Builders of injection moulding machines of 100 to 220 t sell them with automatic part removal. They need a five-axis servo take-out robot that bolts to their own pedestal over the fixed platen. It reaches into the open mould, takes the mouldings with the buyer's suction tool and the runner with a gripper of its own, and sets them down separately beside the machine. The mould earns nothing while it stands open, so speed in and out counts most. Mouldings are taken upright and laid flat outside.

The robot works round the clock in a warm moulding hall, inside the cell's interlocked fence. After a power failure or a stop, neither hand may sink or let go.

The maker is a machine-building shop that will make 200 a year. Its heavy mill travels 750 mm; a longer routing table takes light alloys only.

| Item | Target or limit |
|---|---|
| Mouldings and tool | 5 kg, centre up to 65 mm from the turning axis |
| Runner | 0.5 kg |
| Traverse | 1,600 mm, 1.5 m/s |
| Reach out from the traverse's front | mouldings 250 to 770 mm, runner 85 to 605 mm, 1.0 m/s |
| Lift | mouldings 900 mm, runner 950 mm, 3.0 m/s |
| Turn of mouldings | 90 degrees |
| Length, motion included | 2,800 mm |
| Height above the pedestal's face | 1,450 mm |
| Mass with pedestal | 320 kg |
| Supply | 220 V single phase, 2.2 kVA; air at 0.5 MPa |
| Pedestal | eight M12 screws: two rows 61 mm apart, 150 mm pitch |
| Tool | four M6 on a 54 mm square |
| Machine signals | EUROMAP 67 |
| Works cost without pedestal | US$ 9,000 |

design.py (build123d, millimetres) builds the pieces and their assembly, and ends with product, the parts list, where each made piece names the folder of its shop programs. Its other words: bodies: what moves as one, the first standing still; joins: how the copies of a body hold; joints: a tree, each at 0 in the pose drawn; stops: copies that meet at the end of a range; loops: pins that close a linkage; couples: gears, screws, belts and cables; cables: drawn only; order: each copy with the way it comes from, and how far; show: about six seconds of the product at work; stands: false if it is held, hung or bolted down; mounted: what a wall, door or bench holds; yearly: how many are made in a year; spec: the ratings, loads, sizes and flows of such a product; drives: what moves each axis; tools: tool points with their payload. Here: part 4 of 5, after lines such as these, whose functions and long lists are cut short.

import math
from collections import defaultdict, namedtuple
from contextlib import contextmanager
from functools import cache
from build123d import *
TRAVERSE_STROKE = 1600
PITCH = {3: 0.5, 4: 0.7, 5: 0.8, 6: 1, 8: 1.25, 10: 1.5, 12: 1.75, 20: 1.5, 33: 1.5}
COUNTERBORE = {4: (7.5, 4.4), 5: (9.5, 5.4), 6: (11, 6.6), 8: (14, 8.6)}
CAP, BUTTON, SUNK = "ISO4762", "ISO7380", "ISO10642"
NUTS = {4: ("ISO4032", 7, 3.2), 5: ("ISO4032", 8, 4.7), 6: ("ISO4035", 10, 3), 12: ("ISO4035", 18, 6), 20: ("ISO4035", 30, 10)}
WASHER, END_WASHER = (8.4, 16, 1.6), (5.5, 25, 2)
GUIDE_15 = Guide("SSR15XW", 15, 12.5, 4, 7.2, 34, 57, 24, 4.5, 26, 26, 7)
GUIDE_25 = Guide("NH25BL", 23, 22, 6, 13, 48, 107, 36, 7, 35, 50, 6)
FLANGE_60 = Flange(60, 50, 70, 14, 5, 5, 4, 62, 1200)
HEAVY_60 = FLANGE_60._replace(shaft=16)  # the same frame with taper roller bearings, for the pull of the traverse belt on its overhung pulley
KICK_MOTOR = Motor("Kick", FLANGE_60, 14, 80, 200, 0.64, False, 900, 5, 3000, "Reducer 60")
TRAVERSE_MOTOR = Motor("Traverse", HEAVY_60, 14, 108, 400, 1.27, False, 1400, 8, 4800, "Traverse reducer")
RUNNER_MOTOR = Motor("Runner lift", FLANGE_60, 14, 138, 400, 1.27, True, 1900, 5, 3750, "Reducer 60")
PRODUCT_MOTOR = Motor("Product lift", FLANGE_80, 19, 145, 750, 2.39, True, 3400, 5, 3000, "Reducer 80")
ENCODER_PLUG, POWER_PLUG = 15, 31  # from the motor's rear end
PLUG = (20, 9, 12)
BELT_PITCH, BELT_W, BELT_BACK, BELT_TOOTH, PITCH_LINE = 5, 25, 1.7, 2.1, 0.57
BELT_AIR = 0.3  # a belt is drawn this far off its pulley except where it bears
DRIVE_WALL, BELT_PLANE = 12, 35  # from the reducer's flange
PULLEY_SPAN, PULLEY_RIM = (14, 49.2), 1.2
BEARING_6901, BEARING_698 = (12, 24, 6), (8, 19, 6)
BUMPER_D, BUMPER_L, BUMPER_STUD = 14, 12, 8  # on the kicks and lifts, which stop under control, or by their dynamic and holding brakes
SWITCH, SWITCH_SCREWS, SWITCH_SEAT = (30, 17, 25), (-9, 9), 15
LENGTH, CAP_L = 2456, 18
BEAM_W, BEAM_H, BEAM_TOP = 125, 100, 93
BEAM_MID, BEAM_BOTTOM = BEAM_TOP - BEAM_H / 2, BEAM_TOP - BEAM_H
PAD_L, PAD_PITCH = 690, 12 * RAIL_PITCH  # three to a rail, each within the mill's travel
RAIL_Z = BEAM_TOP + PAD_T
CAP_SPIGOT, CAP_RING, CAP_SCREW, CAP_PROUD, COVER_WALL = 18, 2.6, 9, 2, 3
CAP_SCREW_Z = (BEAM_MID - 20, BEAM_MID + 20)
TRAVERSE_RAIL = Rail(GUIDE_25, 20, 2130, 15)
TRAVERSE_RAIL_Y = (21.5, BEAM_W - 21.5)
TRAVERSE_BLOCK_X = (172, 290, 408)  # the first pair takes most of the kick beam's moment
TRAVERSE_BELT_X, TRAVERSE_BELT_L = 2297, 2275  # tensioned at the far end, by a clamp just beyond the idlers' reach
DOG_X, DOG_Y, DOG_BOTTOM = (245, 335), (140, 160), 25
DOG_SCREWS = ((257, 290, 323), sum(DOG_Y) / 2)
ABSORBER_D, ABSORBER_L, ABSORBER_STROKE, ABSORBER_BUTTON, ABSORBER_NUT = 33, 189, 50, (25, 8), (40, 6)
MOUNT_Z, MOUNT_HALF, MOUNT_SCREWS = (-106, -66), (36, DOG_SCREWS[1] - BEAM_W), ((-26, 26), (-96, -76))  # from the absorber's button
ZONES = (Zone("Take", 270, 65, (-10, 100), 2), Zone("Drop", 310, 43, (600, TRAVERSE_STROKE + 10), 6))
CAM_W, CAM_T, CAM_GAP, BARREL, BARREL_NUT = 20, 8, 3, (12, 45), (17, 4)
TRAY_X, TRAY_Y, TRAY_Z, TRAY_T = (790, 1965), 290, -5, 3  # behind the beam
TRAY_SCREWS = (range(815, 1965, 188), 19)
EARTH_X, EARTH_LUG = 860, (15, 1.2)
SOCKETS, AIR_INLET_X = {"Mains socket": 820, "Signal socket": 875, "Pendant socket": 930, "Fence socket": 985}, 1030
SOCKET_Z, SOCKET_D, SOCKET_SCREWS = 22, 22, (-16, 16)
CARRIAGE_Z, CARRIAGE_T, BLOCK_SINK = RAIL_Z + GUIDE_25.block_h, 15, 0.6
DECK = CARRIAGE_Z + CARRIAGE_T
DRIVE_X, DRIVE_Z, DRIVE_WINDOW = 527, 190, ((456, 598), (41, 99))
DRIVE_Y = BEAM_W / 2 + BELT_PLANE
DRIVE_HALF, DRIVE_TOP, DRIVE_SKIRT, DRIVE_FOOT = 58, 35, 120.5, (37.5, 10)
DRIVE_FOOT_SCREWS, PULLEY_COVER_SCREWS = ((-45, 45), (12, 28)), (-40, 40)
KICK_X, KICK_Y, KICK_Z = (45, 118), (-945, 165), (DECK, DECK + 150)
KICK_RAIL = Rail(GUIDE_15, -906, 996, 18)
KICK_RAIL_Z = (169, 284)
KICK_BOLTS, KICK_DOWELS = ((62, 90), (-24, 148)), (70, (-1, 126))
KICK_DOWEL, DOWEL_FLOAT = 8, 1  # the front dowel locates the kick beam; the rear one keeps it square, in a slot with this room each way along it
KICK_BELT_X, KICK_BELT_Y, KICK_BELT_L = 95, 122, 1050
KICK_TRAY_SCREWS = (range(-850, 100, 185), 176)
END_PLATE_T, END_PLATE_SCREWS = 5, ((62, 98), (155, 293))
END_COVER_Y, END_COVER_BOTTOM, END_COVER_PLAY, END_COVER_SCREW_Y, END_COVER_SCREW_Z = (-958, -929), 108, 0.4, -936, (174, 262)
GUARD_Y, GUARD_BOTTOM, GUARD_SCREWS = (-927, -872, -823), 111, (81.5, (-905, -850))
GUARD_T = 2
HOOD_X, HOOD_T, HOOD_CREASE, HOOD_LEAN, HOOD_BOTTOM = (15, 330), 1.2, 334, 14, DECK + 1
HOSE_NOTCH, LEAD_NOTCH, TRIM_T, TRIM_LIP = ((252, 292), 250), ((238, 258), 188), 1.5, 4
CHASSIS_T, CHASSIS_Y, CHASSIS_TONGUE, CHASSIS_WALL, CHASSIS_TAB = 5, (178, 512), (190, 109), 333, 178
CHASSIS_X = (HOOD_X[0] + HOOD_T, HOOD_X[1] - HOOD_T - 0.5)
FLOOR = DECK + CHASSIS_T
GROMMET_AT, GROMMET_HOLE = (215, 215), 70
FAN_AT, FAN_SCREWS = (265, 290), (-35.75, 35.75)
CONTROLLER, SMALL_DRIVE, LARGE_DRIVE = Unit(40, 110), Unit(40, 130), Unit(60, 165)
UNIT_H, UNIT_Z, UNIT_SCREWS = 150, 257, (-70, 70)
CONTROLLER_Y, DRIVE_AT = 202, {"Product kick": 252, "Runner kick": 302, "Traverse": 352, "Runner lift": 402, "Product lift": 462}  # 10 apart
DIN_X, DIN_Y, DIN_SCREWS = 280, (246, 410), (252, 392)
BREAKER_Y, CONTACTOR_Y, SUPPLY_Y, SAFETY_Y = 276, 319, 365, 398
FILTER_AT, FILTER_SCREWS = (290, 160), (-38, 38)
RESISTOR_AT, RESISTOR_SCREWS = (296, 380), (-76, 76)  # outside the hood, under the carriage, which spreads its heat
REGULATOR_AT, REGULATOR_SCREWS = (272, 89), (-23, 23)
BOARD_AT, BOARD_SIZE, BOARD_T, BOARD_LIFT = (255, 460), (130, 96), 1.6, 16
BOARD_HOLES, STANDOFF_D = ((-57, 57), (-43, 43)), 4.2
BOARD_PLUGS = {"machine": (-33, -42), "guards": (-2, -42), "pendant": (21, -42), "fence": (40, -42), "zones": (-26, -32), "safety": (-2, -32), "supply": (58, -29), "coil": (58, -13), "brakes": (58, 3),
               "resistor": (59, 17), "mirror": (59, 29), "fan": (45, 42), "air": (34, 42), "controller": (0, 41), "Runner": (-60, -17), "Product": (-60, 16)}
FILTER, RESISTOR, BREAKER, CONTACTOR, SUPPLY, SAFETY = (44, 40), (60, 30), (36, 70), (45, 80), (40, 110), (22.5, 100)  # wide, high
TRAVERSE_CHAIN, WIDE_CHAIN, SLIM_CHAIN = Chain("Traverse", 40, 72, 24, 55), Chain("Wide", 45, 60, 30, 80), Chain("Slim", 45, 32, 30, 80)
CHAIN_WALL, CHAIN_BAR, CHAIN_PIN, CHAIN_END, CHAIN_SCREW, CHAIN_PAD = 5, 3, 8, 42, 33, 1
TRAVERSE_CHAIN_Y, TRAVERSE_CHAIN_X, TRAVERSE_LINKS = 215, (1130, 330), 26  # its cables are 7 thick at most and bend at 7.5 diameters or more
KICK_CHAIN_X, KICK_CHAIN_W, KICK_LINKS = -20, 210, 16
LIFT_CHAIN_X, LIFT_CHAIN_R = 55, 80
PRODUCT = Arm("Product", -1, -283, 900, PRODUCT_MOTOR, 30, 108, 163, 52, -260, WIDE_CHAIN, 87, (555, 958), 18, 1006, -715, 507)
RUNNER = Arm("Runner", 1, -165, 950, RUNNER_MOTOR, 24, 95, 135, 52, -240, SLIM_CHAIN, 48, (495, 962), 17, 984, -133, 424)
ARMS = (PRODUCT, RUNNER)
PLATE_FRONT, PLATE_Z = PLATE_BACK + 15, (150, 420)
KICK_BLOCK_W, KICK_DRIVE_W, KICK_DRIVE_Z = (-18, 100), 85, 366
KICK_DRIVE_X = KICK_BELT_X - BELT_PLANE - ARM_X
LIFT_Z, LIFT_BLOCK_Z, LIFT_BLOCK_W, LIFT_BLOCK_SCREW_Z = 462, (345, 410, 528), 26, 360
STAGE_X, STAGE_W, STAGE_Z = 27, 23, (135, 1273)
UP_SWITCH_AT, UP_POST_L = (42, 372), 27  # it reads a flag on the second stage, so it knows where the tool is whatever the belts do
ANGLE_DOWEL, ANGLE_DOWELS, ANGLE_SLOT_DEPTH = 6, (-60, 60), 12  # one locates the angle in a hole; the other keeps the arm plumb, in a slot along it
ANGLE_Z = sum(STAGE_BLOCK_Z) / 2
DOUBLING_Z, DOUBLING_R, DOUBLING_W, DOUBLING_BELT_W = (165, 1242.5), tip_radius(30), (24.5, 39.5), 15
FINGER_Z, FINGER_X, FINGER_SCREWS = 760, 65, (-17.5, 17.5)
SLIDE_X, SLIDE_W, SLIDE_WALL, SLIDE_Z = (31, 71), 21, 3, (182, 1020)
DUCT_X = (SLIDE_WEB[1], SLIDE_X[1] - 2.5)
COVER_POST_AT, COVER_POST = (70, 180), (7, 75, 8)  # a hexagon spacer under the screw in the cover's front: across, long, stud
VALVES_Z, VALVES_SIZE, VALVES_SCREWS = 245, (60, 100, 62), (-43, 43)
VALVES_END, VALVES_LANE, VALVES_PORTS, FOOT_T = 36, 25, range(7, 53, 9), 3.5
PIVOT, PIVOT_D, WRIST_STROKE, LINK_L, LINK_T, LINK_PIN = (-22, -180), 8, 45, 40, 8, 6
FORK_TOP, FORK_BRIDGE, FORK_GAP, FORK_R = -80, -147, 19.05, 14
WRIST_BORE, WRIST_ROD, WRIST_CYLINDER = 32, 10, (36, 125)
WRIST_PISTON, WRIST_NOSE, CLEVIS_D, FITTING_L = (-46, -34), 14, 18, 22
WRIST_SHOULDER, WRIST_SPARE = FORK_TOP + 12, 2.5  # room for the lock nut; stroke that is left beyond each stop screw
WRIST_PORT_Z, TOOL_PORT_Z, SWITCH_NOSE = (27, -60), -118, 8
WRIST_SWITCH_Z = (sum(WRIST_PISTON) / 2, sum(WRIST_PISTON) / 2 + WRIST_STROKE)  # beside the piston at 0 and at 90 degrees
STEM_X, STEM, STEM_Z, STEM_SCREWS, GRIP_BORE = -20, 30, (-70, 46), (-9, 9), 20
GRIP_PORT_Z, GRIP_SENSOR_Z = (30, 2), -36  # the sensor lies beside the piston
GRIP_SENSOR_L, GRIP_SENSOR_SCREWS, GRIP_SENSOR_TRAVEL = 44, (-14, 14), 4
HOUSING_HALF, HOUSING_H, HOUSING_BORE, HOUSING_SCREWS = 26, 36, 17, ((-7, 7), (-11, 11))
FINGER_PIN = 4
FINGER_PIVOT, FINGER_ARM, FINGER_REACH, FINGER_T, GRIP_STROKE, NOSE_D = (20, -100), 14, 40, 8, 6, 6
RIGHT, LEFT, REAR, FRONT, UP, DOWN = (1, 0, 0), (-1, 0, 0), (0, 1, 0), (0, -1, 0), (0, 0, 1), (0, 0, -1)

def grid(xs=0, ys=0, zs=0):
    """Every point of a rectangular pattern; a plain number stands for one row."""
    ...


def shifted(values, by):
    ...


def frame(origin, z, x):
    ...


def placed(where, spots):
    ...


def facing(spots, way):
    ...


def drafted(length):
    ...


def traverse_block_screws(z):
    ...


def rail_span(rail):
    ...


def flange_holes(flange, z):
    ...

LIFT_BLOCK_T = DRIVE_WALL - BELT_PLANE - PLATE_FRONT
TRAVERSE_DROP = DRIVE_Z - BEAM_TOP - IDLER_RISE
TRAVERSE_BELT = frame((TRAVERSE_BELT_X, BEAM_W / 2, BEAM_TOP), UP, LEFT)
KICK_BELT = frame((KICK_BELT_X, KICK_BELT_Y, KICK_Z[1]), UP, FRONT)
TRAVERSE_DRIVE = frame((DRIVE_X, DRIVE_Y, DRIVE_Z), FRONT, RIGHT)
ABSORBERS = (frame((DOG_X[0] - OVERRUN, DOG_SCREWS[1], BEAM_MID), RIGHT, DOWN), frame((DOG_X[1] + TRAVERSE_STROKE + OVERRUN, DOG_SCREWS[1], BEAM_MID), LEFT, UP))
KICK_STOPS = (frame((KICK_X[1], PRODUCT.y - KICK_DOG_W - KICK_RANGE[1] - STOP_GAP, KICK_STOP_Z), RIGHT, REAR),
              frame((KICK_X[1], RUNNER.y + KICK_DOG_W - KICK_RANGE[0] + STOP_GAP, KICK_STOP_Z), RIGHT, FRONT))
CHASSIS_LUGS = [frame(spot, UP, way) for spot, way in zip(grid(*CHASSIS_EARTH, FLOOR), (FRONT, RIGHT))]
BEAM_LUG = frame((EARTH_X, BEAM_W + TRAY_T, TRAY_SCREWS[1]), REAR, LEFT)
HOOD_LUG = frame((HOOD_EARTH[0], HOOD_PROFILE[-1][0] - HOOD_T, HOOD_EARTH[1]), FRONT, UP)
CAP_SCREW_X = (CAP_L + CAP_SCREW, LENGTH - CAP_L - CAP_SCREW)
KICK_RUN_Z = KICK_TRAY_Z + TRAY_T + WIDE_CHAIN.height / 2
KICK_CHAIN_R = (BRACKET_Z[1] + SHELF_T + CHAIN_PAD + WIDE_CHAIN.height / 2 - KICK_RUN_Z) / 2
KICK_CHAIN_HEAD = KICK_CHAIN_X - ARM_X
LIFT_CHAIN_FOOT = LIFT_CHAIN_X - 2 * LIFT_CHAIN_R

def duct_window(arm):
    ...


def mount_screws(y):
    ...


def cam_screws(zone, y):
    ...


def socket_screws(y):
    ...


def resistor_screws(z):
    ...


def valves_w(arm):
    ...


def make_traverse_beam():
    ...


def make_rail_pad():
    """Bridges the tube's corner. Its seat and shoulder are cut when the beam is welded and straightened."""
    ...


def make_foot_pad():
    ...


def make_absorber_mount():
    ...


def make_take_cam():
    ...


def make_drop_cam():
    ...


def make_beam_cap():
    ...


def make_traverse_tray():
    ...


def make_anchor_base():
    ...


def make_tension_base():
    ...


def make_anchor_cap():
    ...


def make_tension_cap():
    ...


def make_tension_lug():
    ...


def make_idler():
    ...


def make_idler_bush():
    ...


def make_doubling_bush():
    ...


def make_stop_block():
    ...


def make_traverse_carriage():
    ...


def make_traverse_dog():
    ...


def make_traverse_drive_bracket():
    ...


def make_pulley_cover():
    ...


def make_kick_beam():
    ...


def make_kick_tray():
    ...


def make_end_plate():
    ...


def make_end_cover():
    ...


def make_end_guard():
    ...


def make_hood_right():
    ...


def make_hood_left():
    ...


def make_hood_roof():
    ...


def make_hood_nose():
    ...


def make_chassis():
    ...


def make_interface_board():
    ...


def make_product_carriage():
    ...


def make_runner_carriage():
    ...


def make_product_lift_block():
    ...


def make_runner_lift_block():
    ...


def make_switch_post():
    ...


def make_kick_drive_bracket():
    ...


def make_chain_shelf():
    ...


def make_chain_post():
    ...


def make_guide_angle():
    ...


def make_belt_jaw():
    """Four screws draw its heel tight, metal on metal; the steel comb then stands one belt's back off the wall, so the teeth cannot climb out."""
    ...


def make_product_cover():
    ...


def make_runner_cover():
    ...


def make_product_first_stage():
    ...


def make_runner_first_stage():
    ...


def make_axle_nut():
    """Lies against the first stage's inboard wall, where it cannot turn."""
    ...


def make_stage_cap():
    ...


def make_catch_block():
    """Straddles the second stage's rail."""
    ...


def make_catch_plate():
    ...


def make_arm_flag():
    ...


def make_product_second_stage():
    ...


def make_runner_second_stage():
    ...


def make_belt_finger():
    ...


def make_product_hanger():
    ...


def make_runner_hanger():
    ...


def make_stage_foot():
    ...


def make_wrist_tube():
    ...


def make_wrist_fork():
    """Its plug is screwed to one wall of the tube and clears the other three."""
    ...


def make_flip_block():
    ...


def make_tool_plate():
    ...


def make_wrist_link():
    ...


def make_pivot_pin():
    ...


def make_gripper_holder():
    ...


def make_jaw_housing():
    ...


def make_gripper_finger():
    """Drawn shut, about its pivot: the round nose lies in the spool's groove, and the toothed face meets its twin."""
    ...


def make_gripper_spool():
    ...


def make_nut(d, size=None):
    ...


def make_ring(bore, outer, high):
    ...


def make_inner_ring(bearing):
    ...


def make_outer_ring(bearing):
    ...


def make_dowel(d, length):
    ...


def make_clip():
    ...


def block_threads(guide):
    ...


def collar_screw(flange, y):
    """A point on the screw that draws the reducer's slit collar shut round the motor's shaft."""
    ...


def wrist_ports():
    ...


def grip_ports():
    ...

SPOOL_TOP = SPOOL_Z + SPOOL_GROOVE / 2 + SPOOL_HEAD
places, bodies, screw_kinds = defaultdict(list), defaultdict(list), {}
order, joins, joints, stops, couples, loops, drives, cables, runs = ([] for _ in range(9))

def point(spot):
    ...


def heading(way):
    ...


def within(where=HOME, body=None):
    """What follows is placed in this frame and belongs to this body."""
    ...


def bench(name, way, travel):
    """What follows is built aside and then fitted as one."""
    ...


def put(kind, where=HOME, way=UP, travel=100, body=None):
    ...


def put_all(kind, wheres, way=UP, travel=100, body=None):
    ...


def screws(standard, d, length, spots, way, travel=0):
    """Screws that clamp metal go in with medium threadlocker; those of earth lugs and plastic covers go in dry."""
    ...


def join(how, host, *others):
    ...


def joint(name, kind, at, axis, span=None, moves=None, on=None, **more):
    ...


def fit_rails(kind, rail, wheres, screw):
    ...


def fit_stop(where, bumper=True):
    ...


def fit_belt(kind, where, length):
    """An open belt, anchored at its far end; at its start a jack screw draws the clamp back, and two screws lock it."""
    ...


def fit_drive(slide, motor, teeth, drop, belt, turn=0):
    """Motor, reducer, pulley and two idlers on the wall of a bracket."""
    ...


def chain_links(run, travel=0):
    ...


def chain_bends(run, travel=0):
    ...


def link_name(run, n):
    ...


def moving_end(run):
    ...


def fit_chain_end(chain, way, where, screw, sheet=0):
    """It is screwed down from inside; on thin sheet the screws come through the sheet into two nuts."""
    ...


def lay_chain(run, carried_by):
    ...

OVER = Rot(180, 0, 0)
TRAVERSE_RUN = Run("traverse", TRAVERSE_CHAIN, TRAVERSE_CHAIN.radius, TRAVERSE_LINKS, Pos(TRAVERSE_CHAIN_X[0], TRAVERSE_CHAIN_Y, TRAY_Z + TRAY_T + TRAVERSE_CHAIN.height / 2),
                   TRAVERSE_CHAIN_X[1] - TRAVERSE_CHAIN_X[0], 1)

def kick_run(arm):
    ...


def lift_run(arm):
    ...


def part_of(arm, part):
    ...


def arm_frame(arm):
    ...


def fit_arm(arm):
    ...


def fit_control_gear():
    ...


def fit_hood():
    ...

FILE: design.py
# ---------------------------------------------------------------- the robot, from the beam out
def fit_beam():
    beam, turns = put("Traverse beam"), list(zip(TRAVERSE_RAIL_Y, (Rot(0, 0, 0), Rot(0, 0, 180))))
    pads = [Pos(x + PAD_L / 2, y, BEAM_TOP) * turn for x in range(*rail_span(TRAVERSE_RAIL), PAD_PITCH) for y, turn in turns]
    join("weld", beam, *put_all("Rail pad", pads, travel=30), put("Foot pad", way=DOWN, travel=30))
    fit_rails("Traverse rail", TRAVERSE_RAIL, [Pos(TRAVERSE_RAIL.start, y, RAIL_Z) for y in TRAVERSE_RAIL_Y], 25)
    for x in TRAVERSE_BLOCK_X[::-1]:
        put_all("Guide block 25", [Pos(x, y, RAIL_Z) * turn for y, turn in turns], LEFT, x + 50, "traverse")
    for x, way, top in ((CAP_L, LEFT, UP), (LENGTH - CAP_L, RIGHT, DOWN)):
        put("Beam cap", frame((x, BEAM_W / 2, BEAM_MID), way, top), way, 40)
    screws(BUTTON, 4, 16, grid(CAP_SCREW_X, BEAM_W, CAP_SCREW_Z), FRONT)
    screws(BUTTON, 4, 16, grid(CAP_SCREW_X, BEAM_W / 2, BEAM_BOTTOM), UP)
    fit_belt("Traverse belt", TRAVERSE_BELT, TRAVERSE_BELT_L)
    for zone in ZONES:
        put(f"{zone.name} cam", way=REAR, travel=30)
        screws(SUNK, 6, 16, cam_screws(zone, BEAM_W + CAM_T), FRONT)
    put("Traverse tray", way=REAR, travel=30)
    screws(BUTTON, 5, 12, grid(TRAY_SCREWS[0], BEAM_W + TRAY_T, TRAY_SCREWS[1]), FRONT)
    with within(BEAM_LUG):
        put("Earth lug", travel=10)
        screws(BUTTON, 5, 12, grid(zs=EARTH_LUG[1]), DOWN)
    for kind, x in SOCKETS.items():
        put(kind, frame((x, TRAY_Y, SOCKET_Z), REAR, RIGHT), REAR, 30)
    screws(BUTTON, 3, 8, socket_screws(TRAY_Y + FOOT_T), FRONT)
    put("Air inlet", frame((AIR_INLET_X, TRAY_Y, SOCKET_Z), REAR, RIGHT), REAR, 30)
    put("Lock nut M12", frame((AIR_INLET_X, TRAY_Y - TRAY_T, SOCKET_Z), FRONT, RIGHT), FRONT, 30)
    fit_chain_end(TRAVERSE_CHAIN, -1, TRAVERSE_RUN.where, 10, TRAY_T)


def fit_absorbers():
    for n, where in enumerate(ABSORBERS, 1):
        with within(where):
            with bench(f"end stop {n}", REAR, 60):
                put("Absorber mount")
                put("Shock absorber", way=DOWN, travel=120)
                put("Absorber nut", Pos(0, 0, MOUNT_Z[1]), UP, 80)
                put("Absorber nut", Pos(0, 0, MOUNT_Z[0] - ABSORBER_NUT[1]), DOWN, 100)
            screws(CAP, 8, 50, mount_screws(MOUNT_HALF[1] - COUNTERBORE[8][1]), FRONT)


def zone_switch(zone):
    return frame((zone.x, BEAM_W + CAM_T + CAM_GAP, zone.z), REAR, RIGHT)


def fit_carriage():
    with bench("carriage", UP, 140):
        plate = put("Traverse carriage")
        put("Traverse dog", way=DOWN, travel=30)
        screws(SUNK, 8, 30, grid(*DOG_SCREWS, DECK), DOWN)
        for zone in ZONES:
            put("Zone switch", zone_switch(zone), REAR, 50)
            for y, way in zip(DOG_Y, (FRONT, REAR)):
                put("Switch nut", frame((zone.x, y, zone.z), way, RIGHT), way, 30)
        put("Braking resistor", frame((*RESISTOR_AT, CARRIAGE_Z), DOWN, REAR), DOWN, 30)
        screws(CAP, 4, 12, resistor_screws(CARRIAGE_Z - FOOT_T), UP)
        fit_chain_end(TRAVERSE_CHAIN, 1, moving_end(TRAVERSE_RUN), 12)
        join("press", plate, *put_all("Dowel", facing(grid(*KICK_DOWELS, DECK - 12), UP), travel=30))
    screws(SUNK, 6, 20, traverse_block_screws(DECK - BLOCK_SINK), DOWN)
    with bench("kick beam", UP, 30):
        put("Kick beam")
        fit_rails("Kick rail", KICK_RAIL, [frame((KICK_X[1], KICK_RAIL.start, z), RIGHT, REAR) for z in KICK_RAIL_Z], 16)
        fit_stop(KICK_STOPS[1])
    screws(CAP, 10, 30, grid(*KICK_BOLTS, CARRIAGE_Z), UP)
    with bench("traverse drive", UP, 100), within(TRAVERSE_DRIVE):
        put("Traverse drive bracket")
        fit_drive("traverse", TRAVERSE_MOTOR, 30, TRAVERSE_DROP, "Traverse belt-1", 90)
    screws(CAP, 6, 20, grid(shifted(DRIVE_FOOT_SCREWS[0], DRIVE_X), shifted(DRIVE_FOOT_SCREWS[1], DRIVE_Y), DECK + DRIVE_FOOT[1]), DOWN)
    put("Pulley cover", Pos(DRIVE_X, 0))
    screws(BUTTON, 4, 10, grid(shifted(PULLEY_COVER_SCREWS, DRIVE_X), DRIVE_Y - DRIVE_WALL / 2, DRIVE_Z + DRIVE_TOP + COVER_WALL), DOWN)
    put("Kick tray", way=LEFT, travel=30)
    screws(BUTTON, 5, 10, grid(KICK_X[0] - TRAY_T, *KICK_TRAY_SCREWS), RIGHT)

    for arm in ARMS[::-1]:
        with bench(part_of(arm, "arm"), FRONT, arm.y - KICK_Y[0] + 250), within(arm_frame(arm), part_of(arm, "kick")):
            fit_arm(arm)
    fit_stop(KICK_STOPS[0])
    fit_belt("Kick belt", KICK_BELT, KICK_BELT_L)
    fit_control_gear()
    put("Filter regulator", Pos(*REGULATOR_AT, DECK), travel=60)
    screws(CAP, 4, 12, grid(shifted(REGULATOR_SCREWS, REGULATOR_AT[0]), REGULATOR_AT[1], DECK + FOOT_T), DOWN)
    for arm in ARMS:
        fit_chain_end(WIDE_CHAIN, -1, kick_run(arm).where, 10, TRAY_T)
        with within(body=part_of(arm, "kick")):
            fit_chain_end(WIDE_CHAIN, 1, moving_end(kick_run(arm)) * OVER, 10)
        lay_chain(kick_run(arm), part_of(arm, "kick"))
    put("End plate", Pos(0, KICK_Y[0]), FRONT, 30)
    screws(BUTTON, 5, 16, grid(END_PLATE_SCREWS[0], KICK_Y[0] - END_PLATE_T, END_PLATE_SCREWS[1]), REAR)
    put("End guard", way=DOWN, travel=30)
    screws(BUTTON, 5, 12, grid(*GUARD_SCREWS, KICK_Z[0] - GUARD_T), UP)
    put("End cover", way=FRONT, travel=50)
    screws(BUTTON, 4, 10, grid(KICK_X[1] + COVER_WALL + drafted(END_COVER_SCREW_Y - KICK_Y[0] + END_PLATE_T + 2), END_COVER_SCREW_Y, END_COVER_SCREW_Z), LEFT)
    fit_hood()


fit_beam()
joint("traverse", "slide", (TRAVERSE_BLOCK_X[0], TRAVERSE_RAIL_Y[0], RAIL_Z + 10), RIGHT, (0, TRAVERSE_STROKE))
with within(body="traverse"):
    fit_carriage()
fit_absorbers()
lay_chain(TRAVERSE_RUN, "traverse")


# ================================================================ cables and tubes
BLACK, GREY, ORANGE, EARTH = "black rubber", "dark grey rubber", "#d96a14 rubber", "green-yellow rubber"
RED, BLUE, GREEN, TEAL = "#c8203c plastic", "#1f5fbf plastic", "#1b8f5a plastic", "#17a2a8 plastic"
BEND_R = 30


def course(body, *corners):
    """Straight legs with rounded corners, fast to one body."""
    corners = [Vector(corner) for corner in corners]
    legs = [b - a for a, b in zip(corners, corners[1:])]
    room = [leg.length * (0.95 if n in (0, len(legs) - 1) else 0.49) for n, leg in enumerate(legs)]
    marks = [(corners[0], legs[0])]
    for n, corner in enumerate(corners[1:-1]):
        trim = max(2, min(BEND_R * math.tan(math.radians(legs[n].get_angle(legs[n + 1])) / 2), room[n], room[n + 1]))
        marks += [(corner - legs[n].normalized() * trim, legs[n]), (corner + legs[n + 1].normalized() * trim, legs[n + 1])]
    return [[body, point(spot), heading(leg.normalized())] for spot, leg in (*marks, (corners[-1], legs[-1]))]


def through_chain(run, across):
    marks = []
    for n, (x, z, angle) in enumerate(chain_links(run)):
        with within(run.where * Pos(x, 0, z) * Rot(0, -angle, 0)):
            marks.append([link_name(run, n), point((run.chain.pitch / 2, across, 0)), heading(RIGHT)])
    return marks


def cable(d, finish, *legs):
    cables.append({"d": d, "finish": finish, "through": sum(legs, [])})


def board_plug(name):
    return Vector(*BOARD_AT, DECK + BOARD_LIFT + BOARD_T) + BOARD_PLUGS[name]


def arch(a, b, z):
    """From one upright terminal over to another."""
    a, b = Vector(a), Vector(b)
    return [a, (a.X, a.Y, z), (b.X, b.Y, z), b]


def terminal(y, unit, hand, across=0):
    return (DIN_X + 31 * hand, y + across, FLOOR + unit[1] - 22)


def unit_plug(axis, n):
    unit, y = (CONTROLLER, CONTROLLER_Y) if axis == "Controller" else (LARGE_DRIVE if axis == "Product lift" else SMALL_DRIVE, DRIVE_AT[axis])
    return Vector(CHASSIS_X[0] + CHASSIS_T + unit.depth, y, UNIT_Z + 40 * n)


def lug_tail(where):
    """A lug's barrel, and a point in line behind it."""
    return placed(where, grid((EARTH_LUG[0], EARTH_LUG[0] + 12), 0, 2))


def jumper(a, b, reach=22):
    x = max(a.X, b.X) + reach
    return [a, (x, a.Y, a.Z), (x, b.Y, b.Z), b]


def to_plug(start, plug, reach=45):
    """From an upright terminal into the front of a drive."""
    return [*arch(start, plug + (reach, 0, 0), plug.Z)[:3], plug]


def below_fan(name):
    """From a plug at the board's rear edge, out from under the fan."""
    plug = board_plug(name)
    return [plug, plug + (0, 0, 35), plug + (0, -26, 70)]


def wire_beam():
    """Mains, earth, the machine's signals and guards, the pendant, the fence and air come through the traverse chain and up through the grommet."""
    y, low, (grommet, _) = TRAVERSE_CHAIN_Y, TRAVERSE_RUN.where.position.Z, GROMMET_AT
    (mains, signal, pendant, fence), inlet = SOCKETS.values(), TRAY_Y - 20
    high, hose, data, lug = low + 2 * TRAVERSE_CHAIN.radius, DECK + 80, unit_plug("Controller", -1), lug_tail(CHASSIS_LUGS[0])
    lines = [(3, EARTH, -28, mains - 7, lug[::-1], 205),
             (7, BLACK, -22, mains + 2, [terminal(BREAKER_Y, BREAKER, -1)], 255),
             (7, GREY, -13.5, signal - 4, [board_plug("machine")], 275),
             (7, GREY, -5, signal + 4, [board_plug("guards")], 283),
             (6, GREEN, 3, pendant - 4, [data + (40, 0, 0), data], data.Z),
             (6, GREY, 10.5, pendant + 4, [board_plug("pendant")], 291),
             (5, GREY, 17.5, fence, [board_plug("fence")], 298),
             (6, BLUE, 24.5, AIR_INLET_X, grid(REGULATOR_AT[0] - 8, (170, REGULATOR_AT[1] + 17), hose), hose)]
    for d, finish, across, x, end, z in lines:
        over = arch((grommet, y + across, high), end[0], z)[: 3 - (Vector(end[0]).Z == z)] + end
        cable(d, finish, course("beam", (x, inlet + 4 * (x == AIR_INLET_X), SOCKET_Z), (x, y + across, low), (TRAVERSE_CHAIN_X[0] - 20, y + across, low)),
              through_chain(TRAVERSE_RUN, across), course("traverse", (TRAVERSE_CHAIN_X[1] - 20, y + across, high), *over))
    tail, stop_z = lug_tail(BEAM_LUG), SOCKET_Z + 7
    cable(3, EARTH, course("beam", (mains - 6, inlet, SOCKET_Z - 6), (mains - 16, inlet - 30, 2), (mains - 16, BEAM_W + 30, 2), *tail[::-1]))
    cable(4, GREY, course("beam", *grid(pendant, (inlet, inlet - 20), stop_z), *grid(signal, (inlet - 20, inlet), stop_z)))

def wire_carriage():
    """The zone switches and the braking resistor hang under the carriage; their leads go up through the same grommet."""
    (gx, gy), (x, y), z = GROMMET_AT, RESISTOR_AT, CARRIAGE_Z - RESISTOR[1] / 2
    for n, zone in enumerate(ZONES):
        tail, riser = placed(zone_switch(zone), grid(zs=BARREL[1]))[0], (gx - 14 - 7 * n, gy - 15 + 7 * n, 85)
        cable(4, BLACK, course("traverse", tail, (tail.X, riser[1], tail.Z), *arch(riser, board_plug("zones") + (4 * n - 2, 0, 0), 240 + 5 * n)))
    power, heat = (gx - 14, gy + 17, z), (gx - 21, gy + 7, z)
    for d, across, lane, end in ((6, 10, 55, to_plug(power, unit_plug("Product lift", 1) + (0, 0, 3), 50)), (4, -10, 65, arch(heat, board_plug("resistor"), 312))):
        nose = y + RESISTOR_SCREWS[0] + 8
        cable(d, BLACK, course("traverse", (x + across, nose, z), (x + across, gy + lane, z), (end[0].X, gy + lane, z), *end))


def wire_box():
    filter_top, chain = FLOOR + FILTER[1], ["Controller", *DRIVE_AT]
    air, chassis, hood = Vector(*REGULATOR_AT, DECK) + (-10, 17, 90), lug_tail(CHASSIS_LUGS[1]), lug_tail(HOOD_LUG)
    ribbon, pressure = below_fan("controller"), below_fan("air")
    links = [(7, BLACK, arch(terminal(BREAKER_Y, BREAKER, 1), (FILTER_AT[0] + 12, FILTER_AT[1] - 20, filter_top), 250)),
             (7, BLACK, arch((FILTER_AT[0] + 12, FILTER_AT[1] + 20, filter_top), terminal(CONTACTOR_Y, CONTACTOR, 1, -10), 265)),
             (6, BLACK, arch(terminal(CONTACTOR_Y, CONTACTOR, 1, 10), terminal(SUPPLY_Y, SUPPLY, 1), 275)),
             (7, BLACK, to_plug(terminal(CONTACTOR_Y, CONTACTOR, -1, -10), unit_plug("Product kick", 1) + (0, 0, 10))),
             (5, RED, arch(terminal(SUPPLY_Y, SUPPLY, -1), board_plug("supply"), 290)),
             (4, RED, arch(terminal(CONTACTOR_Y, CONTACTOR, -1, 6), board_plug("coil"), 305)),
             (4, GREY, arch(terminal(CONTACTOR_Y, CONTACTOR, -1, 16), board_plug("mirror"), 318)),
             (7, GREY, arch(terminal(SAFETY_Y, SAFETY, 1), board_plug("safety"), 270)),
             (4, RED, [board_plug("fan"), board_plug("fan") + (0, 0, 40), (FAN_AT[0] + 30, 506, 225), (FAN_AT[0] + 30, 506, FAN_AT[1] - 40)]),
             (8, GREY, [*ribbon, *arch(ribbon[-1], (205, CONTROLLER_Y, UNIT_Z + 40), 335)[1:], unit_plug("Controller", 1)]),
             (4, RED, to_plug(board_plug("brakes"), unit_plug("Product lift", -1) + (0, 0, 7))),
             (4, RED, jumper(unit_plug("Product lift", -1) - (0, 0, 7), unit_plug("Runner lift", -1))),
             (4, ORANGE, to_plug(terminal(SAFETY_Y, SAFETY, -1), unit_plug("Product lift", 0) + (0, 0, 3))),
             (4, BLACK, [air, *arch(air + (0, 27, 0), pressure[-1], 325), *pressure[-2::-1]]),
             (3, EARTH, [chassis[0], *arch(chassis[1], hood[1], 360), hood[0]])]
    for d, finish, row, dz, reach, first in ((5, GREEN, 0, 10, 22, 0), (4, ORANGE, 0, 3, 32, 1), (7, BLACK, 1, -10, 22, 1), (6, RED, 1, 3, 34, 1)):  # data, torque off, mains, DC link
        links += [(d, finish, jumper(unit_plug(a, row) + (0, 0, dz), unit_plug(b, row) - (0, 0, dz), reach)) for a, b in zip(chain[first:], chain[first + 1 :])]
    rear, out, low = DRIVE_Y + FLANGE_60.reducer_l + TRAVERSE_MOTOR.length, DRIVE_X - FLANGE_60.side / 2 - PLUG[1], FLOOR + 22
    for d, finish, plug, dz in ((5, GREEN, ENCODER_PLUG, -7), (6, ORANGE, POWER_PLUG, 7)):
        start, y = unit_plug("Traverse", -1) + (0, 0, dz), sum(LEAD_NOTCH[0]) / 2 - dz / 2
        links.append((d, finish, [start, start + (30, 0, 0), (195, 290, low), (225, y, low), (HOOD_X[1] + 40, y, low), (out - 40, rear - plug, DRIVE_Z), (out, rear - plug, DRIVE_Z)]))
    for d, finish, corners in links:
        cable(d, finish, course("traverse", *corners))


LANES, LAYER, CHAIN_LANES = (26, 32.2, 38.4), 6.3, (-20, -13, -5, 3, 11, 19)
PORT_HEIGHTS = {PRODUCT: {0: 436, 1: 444, 2: 507, 3: 513, 4: 519, 5: 525}, RUNNER: {4: 458, 5: 466, 0: 436, 1: 442, 2: 448}}


def wire_arm(arm):
    """Two motors, their encoders, the valves' lead and air go through the kick chain; the tool's lines go on through the lift chain and the second stage."""
    kick, lift, slide = (part_of(arm, part) for part in ("kick", "lift", "slide"))
    lane, top, flange = valves_w(arm) + VALVES_LANE, KICK_RUN_Z + 2 * KICK_CHAIN_R, arm.motor.flange
    ports = [[(PLATE_FRONT + VALVES_PORTS[n], lane, z) for z in (VALVES_Z + VALVES_END + 4, high)] for n, high in PORT_HEIGHTS[arm].items()]

    def on_arm(body, *corners):
        with within(arm_frame(arm)):
            return course(body, *[(x, arm.out * w, z) for x, w, z in corners])

    for n, (d, finish) in enumerate(((5, GREEN), (5, GREEN), (6, ORANGE), (6, ORANGE), (6, GREY), (6, BLUE))):
        x, z, across = LANES[n % 3], FLOOR + 4.5 + LAYER * (n // 3 + 1 + arm.out), CHAIN_LANES[n]
        head, plug = KICK_CHAIN_HEAD + across, (ENCODER_PLUG, POWER_PLUG)[n // 2 % 2]
        if n < 4:
            y = DRIVE_AT[f"{arm.name} {('kick', 'lift')[n % 2]}"] + 10 * (n // 2) - 5
            start = [(70, y, UNIT_Z - 63), (70, y, z), (x, y, z)]
        elif n == 4:
            start = [*arch(board_plug(arm.name), (150, board_plug(arm.name).Y, z), UNIT_Z - 69)[:3], (100, board_plug(arm.name).Y, z), (x, board_plug(arm.name).Y, z)]
        else:
            side_ = REGULATOR_AT[0] + 9 * arm.out
            start = [(side_, REGULATOR_AT[1] + 17, DECK + 72), (side_, 130, DECK + 72), (185, 186, DECK + 45), (135, 186, z), (x, 186, z)]
        turn, x_chain = arm.kick_chain_y - arm.out * (CHAIN_END + 45 + 6 * n), KICK_CHAIN_X + across
        tray = [(x, turn + 40 * (arm is PRODUCT), z), (x_chain, turn, KICK_RUN_Z), (x_chain, arm.kick_chain_y - arm.out * 20, KICK_RUN_Z)]
        if n in (0, 2):
            px, pz = KICK_DRIVE_X - FLANGE_60.reducer_l - KICK_MOTOR.length + plug, KICK_DRIVE_Z + (FLANGE_60.side + PLUG[1]) / 2
            end = [(head, 166, top), (head, 148, pz + 8), (px, 118, pz), (px, KICK_DRIVE_W + PLUG[0] / 2, pz)]
        elif n < 4:
            px, pw = -BELT_PLANE - flange.reducer_l - arm.motor.length + plug, arm.lift_w + (flange.side + PLUG[1]) / 2
            end = [(head, 176, top), (px, pw, top), (px, pw, LIFT_Z - PLUG[0] / 2)]
        else:
            end = [(head, 168, top), (-185, lane, top), (-150, lane, ports[n - 4][1][2]), *ports[n - 4][::-1]]
        cable(d, finish, course("traverse", *start, *tray), through_chain(kick_run(arm), -arm.out * across), on_arm(kick, (head, KICK_CHAIN_W - 12, top), *end))

    duct, stem = sum(DUCT_X) / 2, STEM_X + STEM / 2
    if arm is PRODUCT:
        tips = [(6, finish, WRIST_CYLINDER[0] / 2 + FITTING_L, z) for finish, z in zip((RED, BLUE), WRIST_PORT_Z)] + [(6, GREEN, None, TOOL_PORT_Z), (4, BLACK, STAGE_X + SWITCH[2], WRIST_SWITCH_Z[1])]
        x, w = STAGE_X + SWITCH[2] / 2, -SWITCH[0] / 2
        cable(4, BLACK, on_arm(slide, *grid(x, (w, w - 14), WRIST_SWITCH_Z[1]), *grid(x, (w - 14, w), WRIST_SWITCH_Z[0])))
    else:
        tips = [(6, finish, stem + FITTING_L, z) for finish, z in zip((TEAL, BLUE), GRIP_PORT_Z)] + [(4, BLACK, stem + SWITCH[2], GRIP_SENSOR_Z)]
    for n, ((d, finish, x, z), port) in enumerate(zip(tips, ports[2:])):
        spread = n - (len(tips) - 1) / 2
        across, foot, window, y = spread * (arm.chain.width - 16) / len(tips), LIFT_CHAIN_FOOT + 6 - 6 * n, duct_window(arm)[1] - 10 - 8 * n, -8 * spread
        w, port_x = arm.chain_w + across, STAGE_X + SWITCH_SEAT / 2
        end = [(duct + 10, y, z + 45), (duct + 10, 0, z), (x, 0, z)] if x else [(duct + 10, y, z + 70), (port_x, 0, z + 40), (port_x, 0, z + FITTING_L)]
        cable(d, finish, on_arm(kick, *port, (foot, lane, arm.tube_z), (foot, w, arm.tube_z), (LIFT_CHAIN_FOOT, w, arm.chain_z[0] - 5)), on_chain(arm, across),
              on_arm(slide, (LIFT_CHAIN_X, w, arm.chain_z[1] - 10), (LIFT_CHAIN_X, w, window + 22), (duct, SLIDE_W + 7, window), (duct, y, window - 20), (duct, y, SLIDE_Z[0] - 20), *end))
    x, (w, z) = PLATE_FRONT + LIFT_BLOCK_T + UP_POST_L + SWITCH[2] / 2, UP_SWITCH_AT
    edge = valves_w(arm) - VALVES_SIZE[0] / 2
    cable(4, BLACK, on_arm(kick, (0, edge, VALVES_Z), (0, edge - 18, VALVES_Z), (x, w, z - 60), (x, w, z - SWITCH[0] / 2)))

    r, w = DOUBLING_R + BELT_BACK / 2, -sum(DOUBLING_W) / 2
    with within(arm_frame(arm)):
        for z, up in zip(DOUBLING_Z, (-1, 1)):
            marks = [(kick, -r, ANGLE_Z, (0, 0, up)), (lift, -r, z, (0, 0, up)), (lift, BELT_AIR, z + up * (r + BELT_AIR), RIGHT), (lift, r + 2 * BELT_AIR, z, (0, 0, -up)), (slide, r + 2 * BELT_AIR, FINGER_Z, (0, 0, -up))]
            cable(0.8, BLACK, [[body, point((x, arm.out * w, high)), heading(way)] for body, x, high, way in marks])


def on_chain(arm, across):
    with within(arm_frame(arm)):
        return through_chain(lift_run(arm), -arm.out * across)


wire_beam()
wire_carriage()
wire_box()
for each in ARMS:
    wire_arm(each)


# ================================================================ a take-out cycle
CYCLE = [(0.6, {"product kick": 260, "runner kick": 40}),
         (0.6, {"product lift": PRODUCT.stroke / 2, "runner lift": RUNNER.stroke / 2}),
         (0.3, {"product kick": 340, "runner kick": -20}),
         (0.15, {"grip": GRIP_STROKE}),
         (0.3, {"product kick": 260, "runner kick": 40}),
         (0.6, {"product lift": 0, "runner lift": 0}),
         (0.9, {"traverse": 700}),
         (0.15, {"grip": 0}),
         (1.0, {"traverse": TRAVERSE_STROKE, "wrist": 90}),
         (0.6, {"product lift": 400}),
         (0.6, {"product lift": 0}),
         (1.7, {"traverse": 0, "wrist": 0, "product kick": 0, "runner kick": 0})]
CHAIN_STEP = 0.66  # of a pitch


def show():
    pose, moves = defaultdict(float), []
    for seconds, target in CYCLE:
        rolling = [run for run in runs if run.slide in target]
        count = max([1] + [math.ceil(abs(run.rate * (target[run.slide] - pose[run.slide])) / (CHAIN_STEP * run.chain.pitch)) for run in rolling])
        times = [seconds * math.acos(1 - 2 * n / count) / math.pi for n in range(count + 1)]
        for n in range(1, count + 1):
            move = {name: round(pose[name] + n / count * (value - pose[name]), 3) for name, value in target.items()}
            for run in rolling:
                bends = {link_name(run, k): round(now - drawn, 3) + 0.0 for k, (now, drawn) in enumerate(zip(chain_bends(run, move[run.slide]), chain_bends(run)))}
                move |= {link: bend for link, bend in bends.items() if bend != pose[link]}
                pose.update(bends)
            moves.append({"move": move, "seconds": round(times[n] - times[n - 1], 4), "steady": True})
        pose.update(target)
    return moves


# ================================================================ parts list
WHITE, SILVER, DARK = "#ecebee paint", "#c9c9d1 aluminium", "#35363b plastic"
PLATE, EXTRUSION, STEEL, SHEET, TURNED = "aluminium 6061-T6", "aluminium 6063-T6", "mild steel S235", "steel DC01", "free-cutting steel 11SMnPb30"


def made(material, finish, *names):
    return {name: {"folder": name.lower().replace(" ", "_"), "material": material, "finish": finish} for name in names}


def bought(what, material, finish, *names, **more):
    return {name: {"bought": what, "material": material, "finish": finish, **more} for name in names}


def standard(what, *names):
    return {name: {"bought": what} for name in names}


def threads(d, spots, way, depth, male=False, pitch=None):
    return [{"male": male, "d": d, "pitch": pitch or PITCH[d], "from": list(spot), "to": list(spot + Vector(way) * depth)} for spot in spots]


def guide_parts(guide, grams, rails, blocks):
    what = f"linear guide {guide.name}, rail and ball blocks"
    return bought(what, "bearing steel 100Cr6", "steel", *rails) | bought(what, "bearing steel 100Cr6", "steel", *blocks, grams=grams, threads=threads(guide.screw, block_threads(guide), DOWN, guide.depth))


def reducer_parts(motor):
    flange, name = motor.flange, motor.reducer
    what = f"planetary reducer {flange.side} mm, {motor.ratio}:1, keyed shaft" + f" of {flange.shaft} mm on taper roller bearings, 2800 N radial" * (flange == HEAVY_60)
    holes = threads(flange.reducer_screw, flange_holes(flange, 0), DOWN, 14) + threads(flange.motor_screw, flange_holes(flange, -flange.reducer_l), UP, 14)
    return (bought(what, "steel C45", "aluminium", f"{name} housing", grams=0.6 * flange.grams, threads=holes) | bought(what, "steel C45", "steel", f"{name} input", grams=0.15 * flange.grams, threads=threads(4, collar_screw(flange, -0.5), FRONT, 9.5))
            | bought(what, "alloy steel 42CrMo4", "steel", f"{name} output", grams=0.25 * flange.grams, threads=threads(5, grid(zs=PULLEY_SPAN[1] - 0.7), DOWN, 12)))


def motor_parts(motor):
    what = f"AC servo motor 220 V {motor.watts} W {motor.torque} N m with absolute encoder" + " and 24 V holding brake" * motor.brake
    return (bought(what, "aluminium A380", "#1c1c1f paint", f"{motor.name} motor", grams=0.75 * motor.grams) | bought(what, "steel C45", "steel", f"{motor.name} rotor", grams=0.25 * motor.grams))


def chain_parts(chain):
    return bought(f"cable chain {chain.width} x {chain.height}, pitch {chain.pitch}, ends with strain relief", "PA6-GF30", "#18181b plastic", *[f"{chain.name} chain {part}" for part in ("link", "fixed end", "moving end")])


def belt_parts(axis, finish, *bights):
    return bought(f"{axis.lower()} toothed belt HTD 5M, {BELT_W} wide, polyurethane on steel cords", "TPU", finish, f"{axis} belt", *[f"{name} belt bight" for name in bights])


WRIST_UNIT, GRIP_UNIT = f"air cylinder {WRIST_BORE} x {WRIST_STROKE + 2 * WRIST_SPARE:g} with magnet, end cushions and rod clevis", f"air cylinder {GRIP_BORE} x {GRIP_STROKE} with magnet, square body"
GRIP_THREADS = (threads(5, grid(STEM_SCREWS, 0, STEM_Z[1]), DOWN, 12) + threads(4, grid(*HOUSING_SCREWS, STEM_Z[0]), UP, 11)
                + threads(3, grid(STEM / 2, 0, shifted(GRIP_SENSOR_SCREWS, GRIP_SENSOR_Z)), LEFT, 7) + threads(5, grip_ports(), LEFT, 5))
pieces = {
    **made("structural steel S355", WHITE, "Traverse beam", "Rail pad", "Foot pad"),
    **made(STEEL, "#55565c paint", "Traverse carriage"),
    **made(SHEET, WHITE, "Hood roof", "Hood left", "Hood right", "Hood nose", "Product hanger", "Runner hanger"),
    **made(SHEET, "#2a2a2e paint", "Traverse tray", "Kick tray"),
    **made(STEEL, "#2a2a2e paint", "Chain shelf"),
    **made(SHEET, "#b5182f paint", "End guard"),
    **made(STEEL, "zinc steel", "Chassis", "Traverse dog", "Absorber mount", "Take cam", "Drop cam", "Axle nut", "Catch plate", "Belt jaw"),
    **made(SHEET, "#161618 paint", "Arm flag"),
    **made(EXTRUSION, SILVER, "Kick beam", "Product first stage", "Runner first stage", "Wrist tube"),
    **made(EXTRUSION, "#161618 paint", "Product second stage", "Runner second stage"),
    **made(PLATE, SILVER, "Anchor base", "Anchor cap", "Tension base", "Tension cap", "Tension lug", "Stop block", "Traverse drive bracket", "End plate",
           "Product carriage", "Runner carriage", "Product lift block", "Runner lift block", "Kick drive bracket", "Guide angle", "Belt finger", "Chain post",
           "Switch post", "Stage cap", "Catch block", "Stage foot", "Wrist fork", "Flip block", "Tool plate", "Gripper holder"),
    **made(PLATE, "#161618 paint", "Jaw housing"),
    **made(TURNED, "blackened steel", "Idler", "Pivot pin", "Gripper spool"),
    **made("alloy steel 42CrMo4", "blackened steel", "Idler bush", "Doubling bush"),
    **made("steel C45", "blackened steel", "Wrist link", "Gripper finger"),
    **made("ABS", DARK, "Beam cap", "End cover"),
    **made("ABS", "#ecebee plastic", "Pulley cover"),
    **made("ABS", "#161618 plastic", "Product cover", "Runner cover"),
    **made("FR4", "green plastic", "Interface board"),
    **screw_kinds,
    **{kind: {"bought": f"{NUTS[d][0]} M{d}"} for kind, d in (("Nut M4", 4), ("Nut M5", 5), ("Lock nut M6", 6), ("Lock nut M12", 12))},
    **standard("ISO4035 M20x1.5", "Lock nut M20"),
    **standard("ISO7089 M8", "Washer M8"), **standard("DIN6799 6", "Clip"), **standard(f"STANDOFF M3x{BOARD_LIFT}", "Standoff"),
    **standard("ISO2338 8x24", "Dowel"), **standard("ISO2338 6x20", "Angle dowel"), **standard("ISO2338 6x36", "Crank pin"), **standard("ISO2338 6x16", "Clevis pin"), **standard("ISO2338 4x30", "Finger pin"),
    **standard("BEARING 6901", "Bearing 6901 inner ring", "Bearing 6901 outer ring"), **standard("BEARING 698", "Bearing 698 inner ring", "Bearing 698 outer ring"),
    **bought("plain bush ISO 3547 6 x 8 x 8, self-lubricating polyamide, bore E10 when pressed in", "PA6", DARK, "Link bush"),
    **bought("shim ring DIN 988 8 x 11 x 0.5", "spring steel", "steel", "Shim"),
    **bought("earth ring lug M5 with serrated lock washer", "brass C360", "nickel", "Earth lug"),
    **bought("spacer sleeve 8 x 11 x 25", STEEL, "zinc steel", "Bearing spacer"),
    **bought("hexagon spacer M4 x 75, male and female", STEEL, "zinc steel", "Cover post", threads=threads(4, grid(), DOWN, COVER_POST[2], True) + threads(4, grid(zs=COVER_POST[1]), DOWN, 10)),
    **bought("self-adhesive cable tie mount 19 x 19", "ABS", "#ecebee plastic", "Tie mount"),
    **bought("shaft end washer 25 x 5.5 x 2", STEEL, "zinc steel", "Shaft end washer"),
    **bought("urethane bumper 14 x 12 with M6 stud", "TPU", "black rubber", "Bumper", threads=threads(6, grid(), DOWN, BUMPER_STUD, True)),
    **bought("urethane bumper 10 x 5 with M4 stud", "TPU", "black rubber", "Spacing bumper", threads=threads(4, grid(), DOWN, 6, True)),
    **bought("urethane buffer pad 18 x 32 x 40, 90 Shore A, with M6 insert", "TPU", "black rubber", "Buffer", threads=threads(6, grid(), DOWN, 12)),
    **bought("hydraulic shock absorber M33x1.5, stroke 50, 310 J", "steel C45", "blackened steel", "Shock absorber", grams=620,
             threads=threads(ABSORBER_D, grid(zs=1 - ABSORBER_L), UP, ABSORBER_L - ABSORBER_STROKE - ABSORBER_BUTTON[1] - 2, True)),
    **bought("lock nut M33x1.5 for a shock absorber", STEEL, "blackened steel", "Absorber nut", threads=threads(ABSORBER_D, grid(), UP, ABSORBER_NUT[1])),
    **guide_parts(GUIDE_25, 690, ["Traverse rail"], ["Guide block 25"]), **guide_parts(GUIDE_15, 150, ["Kick rail", "Stage rail", "Slide rail"], ["Guide block 15", "Slide block"]),
    **reducer_parts(TRAVERSE_MOTOR), **reducer_parts(KICK_MOTOR), **reducer_parts(PRODUCT_MOTOR),
    **motor_parts(TRAVERSE_MOTOR), **motor_parts(KICK_MOTOR), **motor_parts(PRODUCT_MOTOR), **motor_parts(RUNNER_MOTOR),
    **{name: {"bought": f"flanged pulley HTD 5M, {name[7:]}, with keyway", "material": "steel C45", "finish": "blackened steel"} for name in ("Pulley 20T bore 14", "Pulley 24T bore 14", "Pulley 30T bore 16", "Pulley 30T bore 20")},
    **belt_parts("Traverse", "black rubber", "Traverse"), **belt_parts("Kick", "black rubber", "Kick"), **belt_parts("Lift", "#b9b9be plastic", "Product lift", "Runner lift"),
    **bought(f"flanged idler pulley HTD 5M, 30T for a belt of {DOUBLING_BELT_W}, bored for two 6901 bearings", PLATE, "aluminium", "Doubling pulley"),
    **bought(f"toothed belt HTD 5M, {DOUBLING_BELT_W} wide, polyurethane on steel cords", "TPU", "black rubber", "Doubling belt"),
    **chain_parts(TRAVERSE_CHAIN), **chain_parts(WIDE_CHAIN), **chain_parts(SLIM_CHAIN),
    **bought(WRIST_UNIT, PLATE, "aluminium", "Wrist cylinder", grams=260, threads=threads(20, grid(zs=WRIST_SHOULDER), DOWN, WRIST_SHOULDER - FORK_TOP + WRIST_NOSE, True) + threads(5, wrist_ports(), LEFT, 5)),
    **bought(WRIST_UNIT, "steel C45", "chrome", "Wrist piston", grams=130),
    **bought(GRIP_UNIT, PLATE, "#161618 paint", "Gripper cylinder", grams=230, threads=GRIP_THREADS),
    **bought(GRIP_UNIT, "steel C45", "chrome", "Gripper piston", grams=45, threads=threads(6, grid(zs=SPOOL_TOP), DOWN, 6, True)),
    **bought("push-in fitting M5 for 6 mm tube, with throttle", "brass C360", "nickel", "Air fitting", threads=threads(5, grid(), DOWN, 4, True)),
    **bought("push-in union for 6 mm tube, with mounting lug", "PBT-GF30", "#b9b9be plastic", "Vacuum port"),
    **bought("bulkhead push-in union M12", "brass C360", "nickel", "Air inlet", threads=threads(12, grid(), DOWN, 16, True)),
    **bought("filter regulator G1/4, 0.7 MPa, with pressure switch", "aluminium A380", "#55565c paint", "Filter regulator", grams=260),
    **bought("valve manifold 24 V 4 W with two-coil wrist valve, self-holding vacuum ejector and vacuum switch", PLATE, "aluminium", "Product valves", grams=650),
    **bought("valve manifold 24 V 2 W with two-coil gripper valve", PLATE, "aluminium", "Runner valves", grams=450),
    **bought("inductive proximity switch 24 V 200 mA, 5 mm, top face active", "PBT-GF30", "#e0a010 plastic", "Proximity switch", grams=30),
    **bought("inductive proximity switch M12x1 24 V 200 mA, 4 mm", "brass C360", "nickel", "Zone switch", grams=25, threads=threads(BARREL[0], grid(), UP, BARREL[1] - 8, True, 1)),
    **bought("lock nut M12x1 for a proximity switch", "brass C360", "nickel", "Switch nut", threads=threads(BARREL[0], grid(), UP, BARREL_NUT[1], pitch=1)),
    **bought("magnetic cylinder switch 24 V 10 mA", "PBT-GF30", "#55565c plastic", "Wrist switch", grams=30),
    **bought("magnetic grip switch 24 V 10 mA", "PBT-GF30", TEAL, "Grip sensor", grams=30),
    **bought("keyed mains socket 250 V 16 A with earth, back shell and cord grip", "zinc", "nickel", "Mains socket", grams=60),
    **bought("keyed signal socket 24 V, 32 poles, for the moulding machine's EUROMAP 67 cable, with back shell and cord grip", "zinc", "nickel", "Signal socket", grams=60),
    **bought("keyed pendant socket 24 V, 19 poles, with back shell and cord grip", "zinc", "nickel", "Pendant socket", grams=60),
    **bought("keyed socket 24 V, 4 poles, for the fence's door switch, with back shell and cord grip", "zinc", "nickel", "Fence socket", grams=60),
    **bought("motion controller 24 V 10 W", "PC-ABS V0", "#55565c plastic", "Controller", grams=600),
    **{name: {"bought": f"servo drive 220 V {name[12:]} with safe torque off, dynamic brake and DC link terminals", "material": "aluminium A380", "finish": "#2a2a2e paint", "grams": grams}
       for name, grams in (("Servo drive 200 W", 800), ("Servo drive 400 W", 1000), ("Servo drive 750 W", 1600))},
    **bought("line filter 250 V 16 A", SHEET, "zinc steel", "Line filter", grams=320),
    **bought("braking resistor 40 ohm 200 W with thermal switch", EXTRUSION, "aluminium", "Braking resistor", grams=480),
    **bought("mounting rail EN 60715 35 x 7.5", STEEL, "zinc steel", "Mounting rail"),
    **bought("circuit breaker 230 V 16 A, two poles", "PA6 V0", "#d9d9d4 plastic", "Breaker", grams=240),
    **bought("contactor 230 V 18 A with mirror contact, coil 24 V 3 W", "PA6 V0", "#8a8c90 plastic", "Contactor", grams=420),
    **bought("safety relay 24 V 3 W, two channels, supervised reset, one instant and two delayed contacts", "PA6 V0", "#e8c21a plastic", "Safety relay", grams=220),
    **bought("power supply 220 V to 24 V 5 A", PLATE, "aluminium", "Power supply", grams=600),
    **bought("fan 24 V 2 W, 80 x 25", "PBT-GF30", "black plastic", "Fan", grams=80, threads=threads(4, grid(FAN_SCREWS, FAN_SCREWS), UP, 25)),
    **bought("brush grommet for a 70 mm hole", "rubber EPDM", "black rubber", "Grommet"),
    **bought("clip-on edge trim for 1 to 2 mm sheet", "rubber EPDM", "black rubber", "Edge trim"),
}

if __name__ == "__main__":
    assembly = Compound(children=[
        *[at * make_traverse_beam() for at in places["Traverse beam"]],  # Traverse beam
        *[at * make_rail_pad() for at in places["Rail pad"]],  # Rail pad
        *[at * make_foot_pad() for at in places["Foot pad"]],  # Foot pad
        *[at * make_traverse_carriage() for at in places["Traverse carriage"]],  # Traverse carriage
        *[at * make_hood_roof() for at in places["Hood roof"]],  # Hood roof
        *[at * make_hood_left() for at in places["Hood left"]],  # Hood left
        *[at * make_hood_right() for at in places["Hood right"]],  # Hood right
        *[at * make_hood_nose() for at in places["Hood nose"]],  # Hood nose
        *[at * make_product_hanger() for at in places["Product hanger"]],  # Product hanger
        *[at * make_runner_hanger() for at in places["Runner hanger"]],  # Runner hanger
        *[at * make_traverse_tray() for at in places["Traverse tray"]],  # Traverse tray
        *[at * make_kick_tray() for at in places["Kick tray"]],  # Kick tray
        *[at * make_chain_shelf() for at in places["Chain shelf"]],  # Chain shelf
        *[at * make_end_guard() for at in places["End guard"]],  # End guard
        *[at * make_chassis() for at in places["Chassis"]],  # Chassis
        *[at * make_traverse_dog() for at in places["Traverse dog"]],  # Traverse dog
        *[at * make_absorber_mount() for at in places["Absorber mount"]],  # Absorber mount
        *[at * make_take_cam() for at in places["Take cam"]],  # Take cam
        *[at * make_drop_cam() for at in places["Drop cam"]],  # Drop cam
        *[at * make_axle_nut() for at in places["Axle nut"]],  # Axle nut
        *[at * make_catch_plate() for at in places["Catch plate"]],  # Catch plate
        *[at * make_arm_flag() for at in places["Arm flag"]],  # Arm flag
        *[at * make_kick_beam() for at in places["Kick beam"]],  # Kick beam
        *[at * make_product_first_stage() for at in places["Product first stage"]],  # Product first stage
        *[at * make_runner_first_stage() for at in places["Runner first stage"]],  # Runner first stage
        *[at * make_wrist_tube() for at in places["Wrist tube"]],  # Wrist tube
        *[at * make_product_second_stage() for at in places["Product second stage"]],  # Product second stage
        *[at * make_runner_second_stage() for at in places["Runner second stage"]],  # Runner second stage
        *[at * make_anchor_base() for at in places["Anchor base"]],  # Anchor base
        *[at * make_anchor_cap() for at in places["Anchor cap"]],  # Anchor cap
        *[at * make_tension_base() for at in places["Tension base"]],  # Tension base
        *[at * make_tension_cap() for at in places["Tension cap"]],  # Tension cap
        *[at * make_tension_lug() for at in places["Tension lug"]],  # Tension lug
        *[at * make_stop_block() for at in places["Stop block"]],  # Stop block
        *[at * make_traverse_drive_bracket() for at in places["Traverse drive bracket"]],  # Traverse drive bracket
        *[at * make_end_plate() for at in places["End plate"]],  # End plate
        *[at * make_product_carriage() for at in places["Product carriage"]],  # Product carriage
        *[at * make_runner_carriage() for at in places["Runner carriage"]],  # Runner carriage
        *[at * make_product_lift_block() for at in places["Product lift block"]],  # Product lift block
        *[at * make_runner_lift_block() for at in places["Runner lift block"]],  # Runner lift block
        *[at * make_kick_drive_bracket() for at in places["Kick drive bracket"]],  # Kick drive bracket
        *[at * make_guide_angle() for at in places["Guide angle"]],  # Guide angle
        *[at * make_belt_jaw() for at in places["Belt jaw"]],  # Belt jaw
        *[at * make_belt_finger() for at in places["Belt finger"]],  # Belt finger
        *[at * make_chain_post() for at in places["Chain post"]],  # Chain post
        *[at * make_switch_post() for at in places["Switch post"]],  # Switch post
        *[at * make_stage_cap() for at in places["Stage cap"]],  # Stage cap
        *[at * make_catch_block() for at in places["Catch block"]],  # Catch block
        *[at * make_stage_foot() for at in places["Stage foot"]],  # Stage foot
        *[at * make_wrist_fork() for at in places["Wrist fork"]],  # Wrist fork
        *[at * make_flip_block() for at in places["Flip block"]],  # Flip block
        *[at * make_tool_plate() for at in places["Tool plate"]],  # Tool plate
        *[at * make_gripper_holder() for at in places["Gripper holder"]],  # Gripper holder
        *[at * make_jaw_housing() for at in places["Jaw housing"]],  # Jaw housing
        *[at * make_idler() for at in places["Idler"]],  # Idler
        *[at * make_pivot_pin() for at in places["Pivot pin"]],  # Pivot pin
        *[at * make_gripper_spool() for at in places["Gripper spool"]],  # Gripper spool
        *[at * make_idler_bush() for at in places["Idler bush"]],  # Idler bush
        *[at * make_doubling_bush() for at in places["Doubling bush"]],  # Doubling bush
        *[at * make_wrist_link() for at in places["Wrist link"]],  # Wrist link
        *[at * make_gripper_finger() for at in places["Gripper finger"]],  # Gripper finger
        *[at * make_beam_cap() for at in places["Beam cap"]],  # Beam cap
        *[at * make_end_cover() for at in places["End cover"]],  # End cover
        *[at * make_pulley_cover() for at in places["Pulley cover"]],  # Pulley cover
        *[at * make_product_cover() for at in places["Product cover"]],  # Product cover
        *[at * make_runner_cover() for at in places["Runner cover"]],  # Runner cover
        *[at * make_interface_board() for at in places["Interface board"]],  # Interface board
        *[at * make_nut(4) for at in places["Nut M4"]],  # Nut M4

        *[at * make_nut(5) for at in places["Nut M5"]],  # Nut M5
        *[at * make_nut(6) for at in places["Lock nut M6"]],  # Lock nut M6
        *[at * make_nut(12) for at in places["Lock nut M12"]],  # Lock nut M12
        *[at * make_nut(20) for at in places["Lock nut M20"]],  # Lock nut M20
        *[at * make_nut(ABSORBER_D, ABSORBER_NUT) for at in places["Absorber nut"]],  # Absorber nut
        *[at * make_nut(BARREL[0], BARREL_NUT) for at in places["Switch nut"]],  # Switch nut
        *[at * make_ring(*WASHER) for at in places["Washer M8"]],  # Washer M8
        *[at * make_clip() for at in places["Clip"]],  # Clip
        *[at * make_ring(3, STANDOFF_D, BOARD_LIFT) for at in places["Standoff"]],  # Standoff
        *[at * make_dowel(KICK_DOWEL, 24) for at in places["Dowel"]],  # Dowel
        *[at * make_dowel(ANGLE_DOWEL, 20) for at in places["Angle dowel"]],  # Angle dowel
        *[at * make_dowel(LINK_PIN, 36) for at in places["Crank pin"]],  # Crank pin
        *[at * make_dowel(LINK_PIN, 16) for at in places["Clevis pin"]],  # Clevis pin
        *[at * make_dowel(FINGER_PIN, STEM) for at in places["Finger pin"]],  # Finger pin
        *[at * make_inner_ring(BEARING_6901) for at in places["Bearing 6901 inner ring"]],  # Bearing 6901 inner ring
        *[at * make_outer_ring(BEARING_6901) for at in places["Bearing 6901 outer ring"]],  # Bearing 6901 outer ring
        *[at * make_inner_ring(BEARING_698) for at in places["Bearing 698 inner ring"]],  # Bearing 698 inner ring
        *[at * make_outer_ring(BEARING_698) for at in places["Bearing 698 outer ring"]],  # Bearing 698 outer ring
